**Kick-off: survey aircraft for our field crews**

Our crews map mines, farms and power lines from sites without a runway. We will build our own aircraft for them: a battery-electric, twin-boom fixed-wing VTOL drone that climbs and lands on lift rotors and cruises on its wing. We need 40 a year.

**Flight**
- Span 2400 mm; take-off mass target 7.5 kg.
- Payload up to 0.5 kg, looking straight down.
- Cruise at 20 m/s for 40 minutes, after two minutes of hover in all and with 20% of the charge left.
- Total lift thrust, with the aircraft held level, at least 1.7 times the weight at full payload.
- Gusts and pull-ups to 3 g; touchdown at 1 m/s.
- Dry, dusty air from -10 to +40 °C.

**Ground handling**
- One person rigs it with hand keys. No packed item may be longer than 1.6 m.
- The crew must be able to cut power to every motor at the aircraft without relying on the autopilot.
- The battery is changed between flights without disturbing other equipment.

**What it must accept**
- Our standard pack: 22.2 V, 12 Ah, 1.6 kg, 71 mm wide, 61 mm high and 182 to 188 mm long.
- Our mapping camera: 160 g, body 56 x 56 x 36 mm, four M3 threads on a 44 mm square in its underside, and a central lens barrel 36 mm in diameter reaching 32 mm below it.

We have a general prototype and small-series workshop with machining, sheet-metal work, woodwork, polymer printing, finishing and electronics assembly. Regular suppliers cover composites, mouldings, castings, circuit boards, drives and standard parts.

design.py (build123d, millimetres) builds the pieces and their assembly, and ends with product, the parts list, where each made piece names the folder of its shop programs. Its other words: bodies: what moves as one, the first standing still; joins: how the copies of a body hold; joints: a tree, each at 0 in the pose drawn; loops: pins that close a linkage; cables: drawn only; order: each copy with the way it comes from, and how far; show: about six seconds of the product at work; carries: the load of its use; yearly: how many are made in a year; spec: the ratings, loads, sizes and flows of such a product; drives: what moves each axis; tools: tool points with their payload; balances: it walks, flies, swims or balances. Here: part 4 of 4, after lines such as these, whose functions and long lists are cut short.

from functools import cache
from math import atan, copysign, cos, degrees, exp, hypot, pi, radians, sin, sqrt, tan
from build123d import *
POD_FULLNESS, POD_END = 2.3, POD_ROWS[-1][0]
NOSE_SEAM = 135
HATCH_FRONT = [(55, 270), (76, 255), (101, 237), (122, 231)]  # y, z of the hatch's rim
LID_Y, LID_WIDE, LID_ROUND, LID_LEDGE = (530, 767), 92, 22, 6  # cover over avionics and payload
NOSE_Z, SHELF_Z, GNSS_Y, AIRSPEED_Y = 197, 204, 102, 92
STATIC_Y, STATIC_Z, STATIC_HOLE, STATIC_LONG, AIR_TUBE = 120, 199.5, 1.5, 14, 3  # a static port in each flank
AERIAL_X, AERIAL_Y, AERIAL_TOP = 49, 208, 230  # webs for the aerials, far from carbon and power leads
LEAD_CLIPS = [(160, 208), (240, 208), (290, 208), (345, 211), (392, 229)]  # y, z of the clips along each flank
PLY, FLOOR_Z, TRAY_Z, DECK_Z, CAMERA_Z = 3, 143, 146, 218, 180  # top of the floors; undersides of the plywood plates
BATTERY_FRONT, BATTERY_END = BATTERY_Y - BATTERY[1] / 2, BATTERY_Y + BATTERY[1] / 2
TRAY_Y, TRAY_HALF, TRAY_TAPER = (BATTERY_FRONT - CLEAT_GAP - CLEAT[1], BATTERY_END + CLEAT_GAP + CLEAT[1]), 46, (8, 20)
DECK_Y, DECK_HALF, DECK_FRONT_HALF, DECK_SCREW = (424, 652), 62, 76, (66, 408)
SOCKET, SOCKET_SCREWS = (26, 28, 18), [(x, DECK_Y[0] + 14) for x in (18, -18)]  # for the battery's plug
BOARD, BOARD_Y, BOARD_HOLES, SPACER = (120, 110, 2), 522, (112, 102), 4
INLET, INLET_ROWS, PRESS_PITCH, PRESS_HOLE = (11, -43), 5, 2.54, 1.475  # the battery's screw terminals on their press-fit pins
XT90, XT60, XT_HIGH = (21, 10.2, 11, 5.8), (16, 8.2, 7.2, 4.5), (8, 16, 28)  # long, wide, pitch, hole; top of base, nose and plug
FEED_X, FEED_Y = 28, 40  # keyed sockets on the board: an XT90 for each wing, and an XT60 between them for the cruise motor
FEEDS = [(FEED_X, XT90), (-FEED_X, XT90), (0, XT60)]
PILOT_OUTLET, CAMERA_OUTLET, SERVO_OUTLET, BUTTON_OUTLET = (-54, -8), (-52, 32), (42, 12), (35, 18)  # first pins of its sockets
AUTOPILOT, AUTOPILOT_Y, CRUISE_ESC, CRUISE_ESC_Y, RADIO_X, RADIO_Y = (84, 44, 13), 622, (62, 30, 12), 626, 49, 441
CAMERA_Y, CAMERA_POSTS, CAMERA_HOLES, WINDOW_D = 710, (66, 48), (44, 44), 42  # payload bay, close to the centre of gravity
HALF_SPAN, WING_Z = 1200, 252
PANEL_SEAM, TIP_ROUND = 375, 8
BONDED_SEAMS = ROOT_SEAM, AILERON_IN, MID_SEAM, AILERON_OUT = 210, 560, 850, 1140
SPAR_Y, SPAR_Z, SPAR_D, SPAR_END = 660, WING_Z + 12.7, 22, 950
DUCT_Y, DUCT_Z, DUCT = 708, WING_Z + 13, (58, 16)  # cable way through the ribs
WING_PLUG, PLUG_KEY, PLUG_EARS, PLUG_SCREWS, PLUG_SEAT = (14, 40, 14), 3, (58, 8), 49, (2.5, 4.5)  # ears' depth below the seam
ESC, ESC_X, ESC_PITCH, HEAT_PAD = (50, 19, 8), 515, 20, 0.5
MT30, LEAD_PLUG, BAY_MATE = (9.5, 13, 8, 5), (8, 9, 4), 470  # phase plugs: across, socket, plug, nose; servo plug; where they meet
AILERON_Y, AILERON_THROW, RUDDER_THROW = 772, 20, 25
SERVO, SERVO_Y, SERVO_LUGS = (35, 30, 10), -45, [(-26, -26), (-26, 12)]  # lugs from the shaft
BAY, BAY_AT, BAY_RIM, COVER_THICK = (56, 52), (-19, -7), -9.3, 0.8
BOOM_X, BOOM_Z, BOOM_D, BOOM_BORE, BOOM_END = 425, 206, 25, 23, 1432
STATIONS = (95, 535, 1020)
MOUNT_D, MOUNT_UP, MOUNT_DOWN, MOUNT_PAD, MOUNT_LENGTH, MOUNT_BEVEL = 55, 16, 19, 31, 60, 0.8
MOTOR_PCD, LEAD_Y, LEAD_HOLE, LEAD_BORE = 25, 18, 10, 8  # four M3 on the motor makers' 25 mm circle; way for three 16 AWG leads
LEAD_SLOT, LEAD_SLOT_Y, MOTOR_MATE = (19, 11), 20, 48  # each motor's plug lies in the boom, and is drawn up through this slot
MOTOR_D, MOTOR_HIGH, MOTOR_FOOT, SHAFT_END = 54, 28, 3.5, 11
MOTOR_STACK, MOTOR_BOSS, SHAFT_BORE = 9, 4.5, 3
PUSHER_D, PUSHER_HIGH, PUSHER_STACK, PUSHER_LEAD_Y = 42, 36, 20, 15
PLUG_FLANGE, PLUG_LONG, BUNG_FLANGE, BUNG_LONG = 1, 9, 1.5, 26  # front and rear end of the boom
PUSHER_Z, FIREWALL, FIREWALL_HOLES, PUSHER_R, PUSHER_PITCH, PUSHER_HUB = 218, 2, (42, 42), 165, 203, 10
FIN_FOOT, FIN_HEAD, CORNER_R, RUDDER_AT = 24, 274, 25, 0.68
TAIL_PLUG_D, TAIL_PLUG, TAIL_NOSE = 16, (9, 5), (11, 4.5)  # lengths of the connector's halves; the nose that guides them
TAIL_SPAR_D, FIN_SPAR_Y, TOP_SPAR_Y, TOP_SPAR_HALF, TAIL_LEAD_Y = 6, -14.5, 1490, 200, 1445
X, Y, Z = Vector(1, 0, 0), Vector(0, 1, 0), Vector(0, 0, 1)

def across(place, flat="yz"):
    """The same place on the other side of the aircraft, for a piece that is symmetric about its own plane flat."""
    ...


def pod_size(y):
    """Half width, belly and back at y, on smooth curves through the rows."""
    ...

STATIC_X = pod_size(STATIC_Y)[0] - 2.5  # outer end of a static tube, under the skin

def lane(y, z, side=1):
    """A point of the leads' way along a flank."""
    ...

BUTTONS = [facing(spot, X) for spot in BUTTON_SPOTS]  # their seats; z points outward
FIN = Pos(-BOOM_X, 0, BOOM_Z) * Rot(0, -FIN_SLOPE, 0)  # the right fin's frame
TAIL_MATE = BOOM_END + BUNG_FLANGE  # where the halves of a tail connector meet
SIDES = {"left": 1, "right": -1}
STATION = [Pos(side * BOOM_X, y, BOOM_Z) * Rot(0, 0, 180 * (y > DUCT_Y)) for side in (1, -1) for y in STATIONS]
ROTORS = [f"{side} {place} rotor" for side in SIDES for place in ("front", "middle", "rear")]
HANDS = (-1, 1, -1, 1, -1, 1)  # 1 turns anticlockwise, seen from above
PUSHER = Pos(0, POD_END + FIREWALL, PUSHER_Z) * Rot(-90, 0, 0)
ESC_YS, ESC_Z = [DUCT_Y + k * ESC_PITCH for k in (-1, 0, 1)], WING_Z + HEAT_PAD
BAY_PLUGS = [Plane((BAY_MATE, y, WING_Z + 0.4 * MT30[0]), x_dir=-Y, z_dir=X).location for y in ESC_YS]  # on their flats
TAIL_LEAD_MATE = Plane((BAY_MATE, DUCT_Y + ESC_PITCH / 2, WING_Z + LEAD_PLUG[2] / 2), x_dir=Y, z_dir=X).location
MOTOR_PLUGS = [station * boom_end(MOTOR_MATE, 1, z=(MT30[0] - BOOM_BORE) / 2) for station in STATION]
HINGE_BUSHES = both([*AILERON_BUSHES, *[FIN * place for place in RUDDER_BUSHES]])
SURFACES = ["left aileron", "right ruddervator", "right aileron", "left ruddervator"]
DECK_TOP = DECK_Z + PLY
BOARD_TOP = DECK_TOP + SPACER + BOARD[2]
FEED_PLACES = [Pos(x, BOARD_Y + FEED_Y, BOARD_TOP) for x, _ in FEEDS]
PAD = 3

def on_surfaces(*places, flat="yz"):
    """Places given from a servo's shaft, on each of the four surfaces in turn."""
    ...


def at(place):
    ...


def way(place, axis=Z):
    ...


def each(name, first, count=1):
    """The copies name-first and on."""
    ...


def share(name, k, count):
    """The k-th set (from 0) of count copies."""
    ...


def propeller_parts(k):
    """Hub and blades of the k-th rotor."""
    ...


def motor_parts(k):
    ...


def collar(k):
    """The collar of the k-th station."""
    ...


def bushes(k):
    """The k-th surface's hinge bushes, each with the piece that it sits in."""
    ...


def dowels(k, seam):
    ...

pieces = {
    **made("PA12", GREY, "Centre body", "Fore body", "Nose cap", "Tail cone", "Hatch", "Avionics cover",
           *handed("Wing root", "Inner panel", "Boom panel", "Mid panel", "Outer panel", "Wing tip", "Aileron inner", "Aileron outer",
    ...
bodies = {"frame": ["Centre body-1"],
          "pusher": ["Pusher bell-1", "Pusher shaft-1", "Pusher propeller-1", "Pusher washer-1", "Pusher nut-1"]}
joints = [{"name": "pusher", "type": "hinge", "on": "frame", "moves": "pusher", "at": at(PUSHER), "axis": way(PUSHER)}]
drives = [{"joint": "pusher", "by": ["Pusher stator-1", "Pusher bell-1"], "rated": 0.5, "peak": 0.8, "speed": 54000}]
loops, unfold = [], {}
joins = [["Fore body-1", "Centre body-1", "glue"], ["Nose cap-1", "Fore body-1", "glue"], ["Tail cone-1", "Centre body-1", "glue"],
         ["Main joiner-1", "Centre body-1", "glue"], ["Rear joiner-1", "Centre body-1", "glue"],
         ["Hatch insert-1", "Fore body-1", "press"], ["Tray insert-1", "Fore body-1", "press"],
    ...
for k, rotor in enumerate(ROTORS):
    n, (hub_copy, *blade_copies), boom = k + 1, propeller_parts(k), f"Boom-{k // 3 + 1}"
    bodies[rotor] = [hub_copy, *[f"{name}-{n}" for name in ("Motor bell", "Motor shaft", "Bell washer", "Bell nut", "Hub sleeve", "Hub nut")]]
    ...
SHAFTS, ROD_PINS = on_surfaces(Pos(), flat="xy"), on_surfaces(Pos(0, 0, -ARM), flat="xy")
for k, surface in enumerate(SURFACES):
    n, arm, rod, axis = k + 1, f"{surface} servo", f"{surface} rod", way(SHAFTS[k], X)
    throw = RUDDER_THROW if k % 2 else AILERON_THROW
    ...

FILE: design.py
for k, side in enumerate(SIDES):
    n, t = k + 1, 2 - k  # the tail's copies count from the right
    root, inner, boom_panel, mid, outer, tip, socket, fin, top = (f"{name} {side}-1" for name in (
        "Wing root", "Inner panel", "Boom panel", "Mid panel", "Outer panel", "Wing tip", "Tail socket", "Fin", "Tail top"))
    joins += [[a, b, "glue"] for a, b in (
        (root, "Centre body-1"), (inner, root), (boom_panel, f"Wing spar-{n}"), (mid, boom_panel), (outer, mid), (tip, outer),
        (f"Aileron outer {side}-1", f"Aileron inner {side}-1"), (f"Pylon-{n}", boom_panel),
        *[(saddle, boom_panel) for saddle in share("Saddle", k, 2)],
        (fin, socket), (top, fin), (f"Fin spar-{t}", socket), (f"Fin spar-{t}", fin), (f"Tail connector-{t}", socket),
        (f"Ruddervator pin-{t}", f"Pin screw-{t}"),  # by its foot; the other end is free
        *[(dowel, panel) for s, panel in enumerate((root, boom_panel, mid, outer)) for dowel in dowels(k, s)],
        *[(f"{name}-{n}", f"Boom-{n}") for name in ("Boom plug", "Boom bung", "Slot grommet")], (f"Boom connector-{n}", f"Boom bung-{n}"),
        (f"Rail cap-{n}", f"Skid rail {side}-1"), *zip(share("Joiner bush", k, 2), (inner, boom_panel)),
        *[(copy, f"Cooling plate-{n}") for copy in (f"Cooling fins-{n}", f"Thermal pad-{n}", f"Tail lead socket-{n}", *share("Controller socket", k, 3))],
        *[(controller, f"Thermal pad-{n}") for controller in share("Lift controller", k, 3)])]
    joins += [[f"Lock insert-{n}", inner, "press"], [f"Aileron pin insert-{n}", boom_panel, "press"],
              [f"Socket insert-{n}", f"Boom bung-{n}", "press"], [f"Pin insert-{t}", socket, "press"],
              [f"Saddle pin-{n}", share("Saddle", k, 2)[0], "press"],
              *[[insert, plug, "press"] for insert, plug in zip(share("Cross insert", k, 2), share("Cross plug", k, 2))],
              *[[half, f"Boom-{n}", "clamp"] for half in share("Saddle", k, 2) + share("Saddle cap", k, 2)],
              *[[nut, f"Skid rail {side}-1", "crimp"] for nut in share("Rivet nut", k, 2)]]


def put(copies_, direction=None, travel=30):
    step = {"put": [copies_] if isinstance(copies_, str) else list(copies_)}
    return step if direction is None else {**step, "from": list(direction), "travel": travel}


def group(name, steps, direction, travel):
    """Built aside, then brought in."""
    return [{"group": name, "steps": steps}, put(f"@{name}", direction, travel)]


def bushed(host, k):
    """A piece of the k-th surface, and its bushes."""
    return [put(host), *[put(bush, way(HINGE_BUSHES[int(bush.split("-")[1]) - 1], -Z), 8) for bush, seat in bushes(k) if seat == host]]


def linkage_steps(k):
    n, out, along = k + 1, way(on_surfaces(Rot(180, 0, 0))[k]), Vector(*way(SHAFTS[k], X))
    return [put([f"Servo-{n}", f"Servo arm-{n}"], out), put(share("Servo screw", k, 2), out), put(f"Servo cover-{n}", out),
            put(share("Cover screw", k, 2), out), put(f"Horn bush-{n}", along, 8), put(f"Pushrod-{n}", along, 15),
            put(share("Rod keeper", k, 2), -along, 8)]


def panel_steps(k, side):
    n, s, out, (pinned, plain) = k + 1, 2 * k, X * SIDES[side], share("Saddle", k, 2)
    outer_aileron = group(f"{side} outer aileron", bushed(f"Aileron outer {side}-1", s), out, 30)
    return [*bushed(f"Boom panel {side}-1", s), put(f"Aileron pin insert-{n}", -Z), put(f"Joiner bush-{2 * n}", -out),
            put(f"Wing plug-{n}", -out), put(share("Plug screw", 2 * k + 1, 2), -out), put(f"Pylon-{n}", -Z),
            *group(f"{side} front saddle", [put(pinned), put(f"Saddle pin-{n}", Z, 8)], -Z, 60), put(plain, -Z, 60),
            put(f"Wing spar-{n}", out, 200), put(dowels(k, 1), out), *group(f"{side} mid panel", bushed(f"Mid panel {side}-1", s), out, 400),
            put(dowels(k, 2), out), put(f"Outer panel {side}-1", out, 120), put(dowels(k, 3), out),
            *group(f"{side} aileron", [*bushed(f"Aileron inner {side}-1", s), *outer_aileron], Y, 40),
            *group(f"{side} tip", [*bushed(f"Wing tip {side}-1", s), *[put(["Arming button-1", "Stop button-1"], X)] * (k == 0)], out, 30),
            put(f"Aileron pin-{n}", way(SHAFTS[s], -X), 790), put(f"Aileron pin screw-{n}", -Z), *linkage_steps(s)]


def controller_steps(k, side):
    """With the boom in its saddles, its four plugs hang out of the bay; they are plugged in under the wing, and the plate is then closed."""
    n, inboard = k + 1, -X * SIDES[side]
    return [*group(f"{side} controllers", [put(f"Cooling plate-{n}"), put(f"Cooling fins-{n}", -Z), put(f"Thermal pad-{n}", Z),
                                           put(share("Lift controller", k, 3), Z), put([*share("Controller socket", k, 3), f"Tail lead socket-{n}"], Z),
                                           put([*share("Loom plug", k, 3), f"Tail lead plug-{n}"], inboard)], -Z, 30),
            put(share("Cooler screw", k, 4), -Z)]


def stowed(copy, k, middle):
    """Half of the k-th motor's connector goes down through the slot and along the boom; middle is its place from the mating face."""
    return {"put": [copy], "path": [list(Vector(*way(STATION[k], Y)) * (LEAD_SLOT_Y - MOTOR_MATE - middle)), [0, 0, 40]]}


def station_steps(k):
    n = k + 1
    return [stowed(f"Loom socket-{n}", k, MT30[1] / 2), stowed(f"Motor plug-{n}", k, (MT30[3] - MT30[2]) / 2),
            *group(f"motor {n}", [put(f"Mount top-{n}"), put(f"Lead bush-{n}", Z), put(motor_parts(k), Z, 90),
                                  put(share("Motor screw", k, 4), -Z), put(f"Bell washer-{n}", Z), put(f"Bell nut-{n}", Z)], Z, 90),
            put(f"Mount bottom-{n}", -Z, 70), put(share("Clamp screw", k, 4), -Z, 40)]


def boom_steps(k):
    """The looms are drawn through while both ends are open, and stay there when a motor is changed."""
    n, (front, middle, rear) = k + 1, map(collar, range(3 * k, 3 * k + 3))
    return [put(f"Boom-{n}"), put(rear, Y, 480), put(middle, -Y, 540), *[put("Boom band-1", -Y, 270)] * (k == 0), put(front, -Y, 100),
            put(share("Shaft guard", k, 3), Z, 40), put(f"Slot grommet-{n}", Z),
            *[step for s in range(3 * k, 3 * k + 3) for step in station_steps(s)],
            put(f"Boom plug-{n}", -Y), put(f"End plate-{n}", -Y), put(share("End screw", k, 4), -Y),
            *group(f"bung {n}", [put(f"Boom bung-{n}"), put(f"Socket insert-{n}", -Z), put(f"Boom connector-{n}", Y)], Y, 40)]


def half_tail_steps(k, side):
    t, s = 2 - k, 3 - 2 * k
    up = Vector(*way(SHAFTS[s], X))
    return [*bushed(f"Tail socket {side}-1", s), put(f"Tail connector-{t}", -Y, 100), put(f"Fin spar-{t}", up), put(f"Fin {side}-1", up, 280),
            *group(f"{side} top", bushed(f"Tail top {side}-1", s), up, 30), *group(f"{side} ruddervator", bushed(f"Ruddervator {side}-1", s), Y, 30),
            put(f"Pin insert-{t}", -up), put(f"Ruddervator pin-{t}", -up, 310), put(f"Pin screw-{t}", -up), *linkage_steps(s)]


def cross_bar_steps(n):
    """The n-th cross bar, with the plugs that the rails are screwed to."""
    return [put(f"Cross bar-{n}"), *[put(f"Cross {name}-{n + 2 * k}", X * side) for name in ("plug", "insert") for k, side in enumerate(SIDES.values())],
            put([f"Skid screw-{n}", f"Skid screw-{n + 2}"], Z), put(f"Bar nose-{n}", -Y), put(f"Bar tail-{n}", Y)]


order = [
    put("Centre body-1"), put(each("Bow nut", 1, 4), Z, 40), put("Avionics cover insert-1", Z),
    # In service the deck's leads are undone under the avionics cover; it then slides forward and lifts out through the hatch.
    *group("avionics", [put("Avionics deck-1"), put("Cruise controller-1", -Z), put(each("Board spacer", 1, 4), Z),
                        *group("board", [put("Power board-1"), put([*each("Wing feed socket", 1, 2), "Cruise feed socket-1"], Z)], Z, 30),
                        put(each("Board screw", 1, 4), Z), put(each("Board nut", 1, 4), -Z), put("Battery socket-1", Z),
                        put(each("Battery socket screw", 1, 2), -Z), put(each("Battery socket nut", 1, 2), Z),
                        put(["Damping pad-1", "Telemetry radio-1", "Control receiver-1"], Z), put("Autopilot-1", Z)], -Y, 210),
    *group("fore body", [put("Fore body-1"), put(["Hatch insert-1", "Tray insert-1"], Z), put(["Telemetry aerial-1", "Control aerial-1"], -Y, 10)], -Y, 80),
    put(each("Deck screw", 1, 2), Z, 100),
    *group("nose", [put("Nose cap-1"), put("Pitot tube-1", -Y, 45),
                    put("Static tube-1", -X, 20), put("Static tube-2", X, 20), put(["Satellite receiver-1", "Airspeed sensor-1"], Y, 70),
                    put("Static tee-1", Y)], -Y, 30),
    put("Tail cone-1", Y), put(each("Firewall insert", 1, 4), Y),
    *group("cruise drive", [put("Firewall-1"), put("Lead bush-7", Y),
                            put(["Pusher base-1", "Pusher stator-1", "Pusher bell-1", "Pusher shaft-1", *each("Pusher bearing", 1, 2)], Y),
                            put(each("Pusher screw", 1, 4), -Y)], Y, 30),
    put(each("Firewall screw", 1, 4), Y, 50),
    *group("skid", [*cross_bar_steps(2), put("Skid rail left-1", X), put("Cross screw-1", X), put("Skid rail right-1", -X), put("Cross screw-2", -X),
                    put(each("Skid corner", 1, 2), -Y), *group("skid front", cross_bar_steps(1), Z, 30),
                    put("Corner screw-1", X), put("Corner screw-2", -X), put(each("Rail cap", 1, 2), Y), put(each("Rivet nut", 1, 4), Z),
                    put(each("Gear buffer", 1, 4), Z), put("Gear bow-1", Z), put(each("Foot screw", 1, 4), Z)], -Z, 30),
    put(each("Bow screw", 1, 4), -Z),
    put(["Main joiner-1", "Rear joiner-1"], X, 720)]
for k, side in enumerate(SIDES):
    n, out = k + 1, X * SIDES[side]
    order += [put(f"Wing root {side}-1", out, 600), put(dowels(k, 0), out),
              *group(f"{side} inner panel", [put(f"Inner panel {side}-1"), put(f"Lock insert-{n}", -Z), put(f"Joiner bush-{2 * n - 1}", out),
                                             put(f"Wing socket-{n}", out), put(share("Float bush", k, 2), out), put(share("Plug screw", 2 * k, 2), out)], out, 400),
              *group(f"{side} outer panel", panel_steps(k, side), out, 240), put(f"Panel lock screw-{n}", -Z),
              *group(f"{side} boom", boom_steps(k), -Z, 60), put(share("Saddle cap", k, 2), -Z), put(share("Saddle bolt", k, 4), -Z),
              *controller_steps(k, side)]
order += [
    *group("tail", [*half_tail_steps(1, "right"), put(["Top spar-1", "Top pin-1"], X, 210),
                    *group("left half tail", half_tail_steps(0, "left"), X, 210)], Y, 100),
    put(each("Socket lock screw", 1, 2), -Z),
    *group("camera", [put("Camera plate-1"), put("Camera-1", Z, 40), put(each("Camera screw", 1, 4), -Z)], Z, 180),
    put(each("Plate screw", 1, 4), Z, 140),
    # The leads from wings, pusher and camera are plugged in from above before the cover goes on.
    put([*each("Wing feed plug", 1, 2), "Cruise feed plug-1"], Z, 90),
    {"put": ["Avionics cover-1"], "turn": {"at": [0, LID_Y[0], pod_size(LID_Y[0])[2]], "axis": [1, 0, 0], "angle": 4}, "path": [[0, 6, 0], [0, 0, 60]]},
    put("Avionics cover screw-1", Z),
    *[put(propeller_parts(k), -Z, 50) for k in range(len(ROTORS))], put(each("Hub sleeve", 1, 6), -Z, 35), put(each("Hub nut", 1, 6), -Z),
    put("Pusher propeller-1", Y), put("Pusher washer-1", Y), put("Pusher nut-1", Y),
    {"group": "battery", "steps": [put("Battery tray-1"), put(each("Battery cleat", 1, 2), Z), put(each("Cleat pad", 1, 2), Z), put("Battery-1", Z),
                                   {"put": each("Battery strap", 1, 2), "in_place": "threaded"}]},
    {"put": ["@battery"], "path": [[0, DECK_Y[0] - 3 - TRAY_Y[1], 0], [0, 0, 190]]},
    put("Tray screw-1", Z),
    {"put": ["Hatch-1"], "turn": {"at": [0, *HATCH_FRONT[1]], "axis": [1, 0, 0], "angle": 6}, "path": [[0, 8, 5], [0, 0, 100]]},
    put("Hatch screw-1", Z)]


def cable(d, finish, *route):
    """route: (point, direction) pairs on the airframe."""
    return {"d": d, "finish": f"{finish} rubber",
            "through": [["frame", list(point), list(Vector(*heading).normalized())] for point, heading in route]}


def servo_lead(beside, *route):
    """Ground, supply and signal side by side."""
    return [cable(1.3, colour, *[(Vector(point) + Vector(beside) * k, heading) for point, heading in route])
            for k, colour in zip((-1, 0, 1), ("brown", "red", "orange"))]


def other_side(lead):
    return {**lead, "through": [[body, [-p[0], *p[1:]], [-h[0], *h[1:]]] for body, p, h in lead["through"]]}


def phase_leads(d, *route):
    """Three leads in a triangle, with its flat side toward -x."""
    def lead(out, aside):
        for point, heading in route:
            heading = Vector(*heading).normalized()
            normal = Y if heading == -X else X.cross(heading).normalized()
            yield Vector(point) + (heading.cross(normal) * out + normal * aside) * d, heading

    return [cable(d, "black", *lead(*offset)) for offset in ((0.6, 0), (-0.3, 0.52), (-0.3, -0.52))]


def controller_feed(k):
    """Plus, minus and signal from the wing plug to the k-th controller, beside its phase socket."""
    start, y = DUCT_Y + 14 * (k - 1) - 4 * (k < 2), ESC_YS[k] + (7.5 if k == 2 else -7.5)
    return [cable(d, colour, ((PLUG_OUT_X, start, DUCT_Z + 1 + dz), X), ((BOOM_X + 25, y, DUCT_Z + 2 + dz), X),
                  ((ESC_X - ESC[0] / 2, y, ESC_Z + 3.3 + dz), X))
            for d, colour, dz in ((3, "red", 1.6), (3, "black", -1.6), (1.3, "white", 3.9))]


def motor_leads(k):
    """From the k-th controller to its socket; the loom down the pylon and along the boom, past the guards; and from the plug to the winding."""
    y, heading, bay, mate = ESC_YS[k], copysign(1, STATIONS[k] - DUCT_Y), BAY_PLUGS[k].position, MOTOR_PLUGS[k].position
    entry, (x, z) = STATIONS[k] - heading * LEAD_Y, ((3, 1), (-1, -5), (2, -3))[k]
    round_guard = [((BOOM_X + 7.95, STATIONS[1] + dy, BOOM_Z), -Y) for dy in (65, -20)] if k == 0 else []
    return [*phase_leads(3, ((ESC_X - ESC[0] / 2, y, bay.Z), -X), (bay + X * MT30[1], -X)),
            *phase_leads(3, (bay - X * MT30[2], -X), ((BOOM_X + 15, y, WING_Z + 8), -X), ((BOOM_X, y, WING_Z - 7), -Z),
                         ((BOOM_X, y, BOOM_Z + z + 16), -Z), ((BOOM_X + x, y + heading * 17, BOOM_Z + z), Y * heading), *round_guard,
                         (mate - Y * heading * MT30[1], Y * heading)),
            *phase_leads(3, (mate + Y * heading * MT30[2], Y * heading), ((BOOM_X, entry, BOOM_Z + 10), Z),
                         ((BOOM_X, entry, BOOM_Z + MOUNT_UP + MOTOR_HIGH - 5 - MOTOR_STACK), Z))]


def feed_pole(k, pole):
    """Where a lead leaves the k-th feed plug: -1 is its plus, 1 its minus."""
    return FEED_PLACES[k].position + Vector(0, pole * FEEDS[k][1][2] / 2, XT_HIGH[2]), Z


def on_board(spot, high, dx=0):
    return spot[0] + dx, BOARD_Y + spot[1], BOARD_TOP + high


def pilot_socket(x, y):
    return (x, AUTOPILOT_Y + y, PILOT_TOP - 4), Z


def past_feeds(side, k):
    """The k-th lane from the autopilot forward, between the feed plugs."""
    return [((side * 17.5, BOARD_Y + FEED_Y + dy, 250 + 4.5 * k), -Y) for dy in (26, -14)]


def along_flank(side, k, last=0):
    """Forward through the clips of a flank and the eye in its web, at the k-th of three places in each, as far as y = last."""
    offset = Vector(side * (-1.5, 1.5, 0)[k], 0, (-1, -1, 1.8)[k])
    stops = sorted([*LEAD_CLIPS, (AERIAL_Y, LEAD_CLIPS[0][1])], reverse=True)
    return [(lane(y, z, side) + offset, lane(y - 1, z, side) - lane(y, z, side)) for y, z in stops if y >= last]


def in_pair(k, *route):
    """The k-th of two leads that lie one over the other."""
    return [(Vector(point) + Z * (3 * k - 1.5), heading) for point, heading in route]


def forward(side, k):
    """The k-th lane from over the board along a flank to the nose."""
    return [((side * (54 + 4 * k), 470, 248), (side * 0.4, -1, 0)), *along_flank(side, k)]


PLUG_IN_X, PLUG_OUT_X, LUG = PANEL_SEAM - WING_PLUG[0], PANEL_SEAM + WING_PLUG[0], 9
PILOT_TOP, LEFT_FIN, CRUISE_Z = DECK_TOP + PAD + AUTOPILOT[2], across(FIN, "xz"), DECK_Z - CRUISE_ESC[2] / 2
PILOT_FRONT, CRUISE_FRONT, SOCKET_Z = AUTOPILOT_Y - AUTOPILOT[1] / 2, CRUISE_ESC_Y - CRUISE_ESC[1] / 2, DECK_TOP + SOCKET[2] - 7
LEAD_ENDS = on_surfaces(Pos(-3 - SERVO[0], BAY_AT[1], 0), flat="xy")
wing_leads = [
    cable(5.5, "red", feed_pole(0, -1), ((45, 570, 277), (0.75, 0.65, 0)), ((64, 616, 256), (0.1, 1, -0.5)), ((55, 660, 244), Y),
          ((84, DUCT_Y - 12, DUCT_Z), X), ((PLUG_IN_X, DUCT_Y - 13, DUCT_Z), X)),
    cable(5.5, "black", feed_pole(0, 1), ((37, 588, 276), (0.45, 1, 0)), ((50, 628, 254), (0.1, 1, -0.5)), ((45, 676, 244), Y),
          ((72, DUCT_Y + 12, DUCT_Z), X), ((PLUG_IN_X, DUCT_Y + 13, DUCT_Z), X)),
    cable(4, "grey", ((18, AUTOPILOT_Y + 14, PILOT_TOP - 6), Z), ((20, AUTOPILOT_Y + 16, 258), Z), ((34, SPAR_Y + 2, 281), (0.3, 1, 0)),
          ((48, 694, 274), (0.5, 1, -0.4)), ((72, DUCT_Y, DUCT_Z), X), ((PLUG_IN_X, DUCT_Y, DUCT_Z), X)),
    *[lead for k in range(3) for lead in (*controller_feed(k), *motor_leads(k))],
    *servo_lead((0, 1.3, 0), ((PLUG_OUT_X, DUCT_Y + 1, DUCT_Z + 4), X), ((AILERON_IN, DUCT_Y, DUCT_Z + 1), X), ((695, DUCT_Y + 8, DUCT_Z - 1), X),
                (at(LEAD_ENDS[0]), X)),
    *servo_lead((0, 1.3, 0), ((PLUG_OUT_X, DUCT_Y + 7, DUCT_Z + 3), X), (TAIL_LEAD_MATE.position + Vector(LEAD_PLUG[1], 0, 12), X),
                (TAIL_LEAD_MATE.position + Vector(LEAD_PLUG[1] + 6, 0, 6), -Z), (TAIL_LEAD_MATE.position + X * LEAD_PLUG[1], -X)),
    *servo_lead((0.9, 0.9, 0.9), (TAIL_LEAD_MATE.position - X * LEAD_PLUG[1], (-1, 0, 0.3)), ((BOOM_X + 10, DUCT_Y + 10, WING_Z + 7), -X),
                ((BOOM_X - 2.5, DUCT_Y + 10, WING_Z - 4), -Z),
                ((BOOM_X - 2.5, DUCT_Y + 10, BOOM_Z + 8), -Z), ((BOOM_X - 8, DUCT_Y + 28, BOOM_Z - 2), Y),
                ((BOOM_X - 8.5, STATIONS[2] + 30, BOOM_Z), Y), ((BOOM_X, TAIL_MATE - 2 * BUNG_LONG, BOOM_Z + 3), Y),
                ((BOOM_X, TAIL_MATE - TAIL_PLUG[0], BOOM_Z + 3), Y)),
    *servo_lead((0.9, 0.9, 0.9), ((BOOM_X, TAIL_MATE + TAIL_PLUG[1], BOOM_Z), Y),
                *[(at(across(FIN * Pos(s, TAIL_LEAD_Y, 0))), way(LEFT_FIN, X)) for s in (9, FIN_FOOT + 6)],
                (at(LEAD_ENDS[3]), way(LEAD_ENDS[3], X)))]

# Rails. 22.2 V, 55 A in hover; 220 A for seconds with all seven motors at their peak (six at 30 A, the pusher at 40 A). Battery (300 A) with its
# 250 A fuse, QS8-S plug (110 A, 300 A peak), 8 AWG pair, M6 terminals (250 A), shunts and master switch on the power board. From its two XT90
# sockets a 10 AWG pair goes to each 100 A wing connector (28 A in hover, 90 A peak) and on in 16 AWG pairs to three 40 A lift controllers;
# from its XT60 a 12 AWG pair goes to the 60 A cruise controller. The three keyed plugs are pulled from above, under the avionics cover.
# Three converters, each with its fuse, are fed ahead of the master switch. 5 V 3 A: autopilot, and through it radio, receivers and airspeed sensor.
# 5 V 3 A: camera alone. 7.4 V 5 A, limited at 6.3 A or more: the autopilot's servo rail, and by the grey looms the four servos (1.4 A each at stall).
# Each motor takes three phase leads (16 AWG; the pusher 14 AWG) from its controller, which commutates without sensors and brakes it; each
# controller's signal runs from the autopilot in the grey loom and then beside its feed. Each servo's potentiometer closes its own loop.
# A lift motor's leads have an MT30 (15 A in hover, 30 A peak) on the cooling plate and another in the boom; a tail servo's lead has a plug there too.
# The leads have 60 to spare at each of these plugs, so that the plate can hang under the wing and a motor can be lifted off to be unplugged.
# Radio and control receiver each have a coaxial lead to their aerial. The airspeed sensor takes one hose from the pitot and one from the static ports.
# Stop: the arming button in the left wing's tip sets a latch on the board, which holds the master switch on whether or not the buttons' leads stay whole.
# The stop button behind it, held for a moment, clears the latch and so takes the supply from all seven controllers without the autopilot;
# the radio's motor-stop command stops them in flight; the battery plug cuts everything, and the latch comes up cleared.
cables = [
    *wing_leads, *map(other_side, wing_leads),

    *[lead for side, colour in ((1, "red"), (-1, "black")) for lead in (
        cable(6.5, colour, ((side * 6, BATTERY_FRONT, SOCKET_Z - 56), -Y), ((side * 6, BATTERY_FRONT - 28, SOCKET_Z - 28), Z),
              ((side * 6, BATTERY_FRONT, SOCKET_Z), Y), ((side * 6, DECK_Y[0] + SOCKET[1] / 2, SOCKET_Z), Y)),
        cable(6.5, colour, ((side * 6, DECK_Y[0] + SOCKET[1], SOCKET_Z), Y), (on_board((side * INLET[0], INLET[1]), LUG), Y)),
        cable(4.5, colour, feed_pole(2, -side), (feed_pole(2, -side)[0] + Vector(side * 5, 17 + 2 * side, 17 + side), (side * 0.3, 1, 0)),
              ((side * 10, PILOT_FRONT - 4, BOARD_TOP + XT_HIGH[2] + 1), -Z), ((side * 10, PILOT_FRONT - 12, CRUISE_Z + 17), -Z),
              ((side * 10, PILOT_FRONT + 5, CRUISE_Z), Y), ((side * 10, CRUISE_FRONT, CRUISE_Z), Y)))],
    *phase_leads(3.5, ((-22, CRUISE_FRONT + CRUISE_ESC[1], CRUISE_Z), Y), ((-45, 690, 208), Y), ((-43, 742, 208), Y),
                 ((0, POD_END - 20, PUSHER_Z - PUSHER_LEAD_Y), Y), (at(PUSHER * Pos(0, PUSHER_LEAD_Y, PUSHER_HIGH - 5 - PUSHER_STACK)), Y)),
    cable(3, "white", (on_board(PILOT_OUTLET, 6, 6), Z), ((-43, BOARD_Y + 10, 246), (0.1, 1, 0)), ((-40, AUTOPILOT_Y - 44, 250), (0.1, 1, 0)),
          ((-32, AUTOPILOT_Y - 26, 250), (0.3, 1, -0.4)), ((-30, AUTOPILOT_Y - 14, PILOT_TOP - 4), -Z)),
    cable(3.5, "orange", (on_board(SERVO_OUTLET, 10, 2.5), Z), ((34, BOARD_Y + 11, 254), (-1, 0.2, 0.4)),
          *[(point, Y) for point, _ in reversed(past_feeds(1, 2))], ((6, AUTOPILOT_Y - 4, 256), (-0.3, 1, -0.3)), ((4, AUTOPILOT_Y + 14, PILOT_TOP - 6), -Z)),
    cable(3, "red", (on_board(CAMERA_OUTLET, 6, 1), Z), ((-54, BOARD_Y + 46, 246), Y), ((-56, 604, 241), (0, 1, -0.3)), ((-48, 640, 229), (0.3, 1, -0.2)),
          ((-14, CAMERA_Y - 28, CAMERA_Z + 34), (0.4, 1, -0.3))),
    cable(2, "grey", ((8, AUTOPILOT_Y + AUTOPILOT[1] / 2, DECK_TOP + PAD + 4), Y), ((8, CAMERA_Y - 28, CAMERA_Z + 32), Y)),
    cable(2, "grey", ((18, PILOT_FRONT, DECK_TOP + PAD + 4), -Y), ((18, PILOT_FRONT - 8, DECK_Z + 2), -Z), ((18, PILOT_FRONT, CRUISE_Z), Y),
          ((18, CRUISE_FRONT, CRUISE_Z), Y)),
    *[cable(2.5, "grey", pilot_socket(side * 15, -14), *past_feeds(side, 0), ((side * 36, RADIO_Y + 45, 244), (side * 0.3, -1, -0.2)),
            ((side * RADIO_X, RADIO_Y + rear, DECK_TOP + 5), (0, -1, -0.4))) for side, rear in ((1, 14), (-1, 9))],
    *[cable(1.4, "black", ((side * RADIO_X, RADIO_Y - front, DECK_TOP + 5), (side * 0.6, -1, 0.3)), *along_flank(side, 1 - side, AERIAL_Y),
            ((side * (AERIAL_X + 12), AERIAL_Y - 9, (z + LEAD_CLIPS[0][1]) / 2 + 4), (-side, 0, (z - LEAD_CLIPS[0][1]) / 20)),
            ((side * (AERIAL_X + 5), AERIAL_Y - 0.5, z), Y)) for side, front, z in ((1, 14, 191), (-1, 9, 212))],
    cable(2.5, "black", pilot_socket(-15, -2), *past_feeds(-1, 1), *forward(-1, 0), ((-14, GNSS_Y + 21, SHELF_Z + 6), (0.7, -0.7, 0))),
    cable(2.5, "black", pilot_socket(0, -2), ((-8, AUTOPILOT_Y - 14, 256), (-0.5, -1, 0.4)), *past_feeds(-1, 2), *forward(-1, 1),
          ((-40, NOSE_SEAM, 198), (0.8, -1, -0.4)), ((-9, AIRSPEED_Y + 10, 194), (0.5, -1, 0))),
    *[lead for k, place in enumerate(BUTTONS) for lead in (
        cable(2, "grey", (on_board((BUTTON_OUTLET[0], BUTTON_OUTLET[1] + 6 - 5 * k), 6), Z),
              *in_pair(k, ((42, 562, 243), Y), ((37, 606, 246), Y), ((36, 636, 256), (0, 1, 1)), ((42, SPAR_Y + 2, 280), (0.3, 1, 0)),
                       ((57, 690, 273), (0.6, 1, -0.4)), ((78, DUCT_Y - 6.5, DUCT_Z), X), ((PLUG_IN_X, DUCT_Y - 6.5, DUCT_Z), X))),
        cable(2, "grey", *in_pair(k, ((PLUG_OUT_X, DUCT_Y - 11, DUCT_Z + 1), X), ((BOOM_X + 25, DUCT_Y - 16, DUCT_Z + 2), X),
                                  ((AILERON_IN, DUCT_Y - 21, DUCT_Z - 1), X), ((AILERON_OUT, DUCT_Y - 21, DUCT_Z - 1), X)),
              (at(place * Pos(0, 0, -16)), way(place))))],
    cable(4, "clear", ((0, 34, NOSE_Z), Y), ((0, AIRSPEED_Y - 10, NOSE_Z), Y)),
    cable(4, "clear", ((0, STATIC_Y - 5, STATIC_Z), -Y), ((0, AIRSPEED_Y + 10, STATIC_Z), -Y)),
    *[cable(4, "clear", ((side * 5, STATIC_Y, STATIC_Z), X * side), ((side * (STATIC_X - STATIC_LONG + 4), STATIC_Y, STATIC_Z), X * side)) for side in (1, -1)]]


def spin(lift, cruise):
    return {**{rotor: hand * lift for rotor, hand in zip(ROTORS, HANDS)}, "pusher": cruise}


def steer(roll, pitch, yaw):
    return {f"{surface} servo": angle for surface, angle in zip(SURFACES, (roll, pitch + yaw, roll, yaw - pitch))}


product = {
    "name": "Twin-boom fixed-wing VTOL drone, 2400 mm",
    "yearly": 40,
    "pieces": pieces, "bodies": bodies, "joins": joins, "joints": joints, "loops": loops, "drives": drives, "cables": cables, "order": order,
    "balances": True,
    "tools": [{"on": "Camera plate-1", "at": [0, CAMERA_Y, CAMERA_Z], "payload_kg": 0.5}],
    "show": [{"move": {**unfold, **spin(180, 0)}, "seconds": 1},
             {"move": spin(1620, 0), "seconds": 1.5, "steady": True},
             {"move": {**spin(2880, 1080), **steer(0, 20, 0)}, "seconds": 1.5, "steady": True},
             {"move": {**spin(3240, 1800), **steer(AILERON_THROW, 0, RUDDER_THROW)}, "seconds": 0.8},
             {"move": {**spin(3240, 2520), **steer(-AILERON_THROW, 0, -RUDDER_THROW)}, "seconds": 0.8},
             {"move": {**spin(3240, 3240), **steer(0, 0, 0)}, "seconds": 0.8}],
    "carries": [{"on": ["Battery tray-1"], "newtons": 75}],  # the battery in a landing at 4.7 g
    "spec": {"grams": 7500, "size": [2400, 1568, 444], "volts": 22.2,
             "loads": [{"on": "Centre body-1", "newtons": 410, "way": [0, 0, -1], "at": [0, SPAR_Y - 22, SPAR_Z]}]},  # landing at 1 m/s: 4.7 g on a gear of 19 N/mm
}
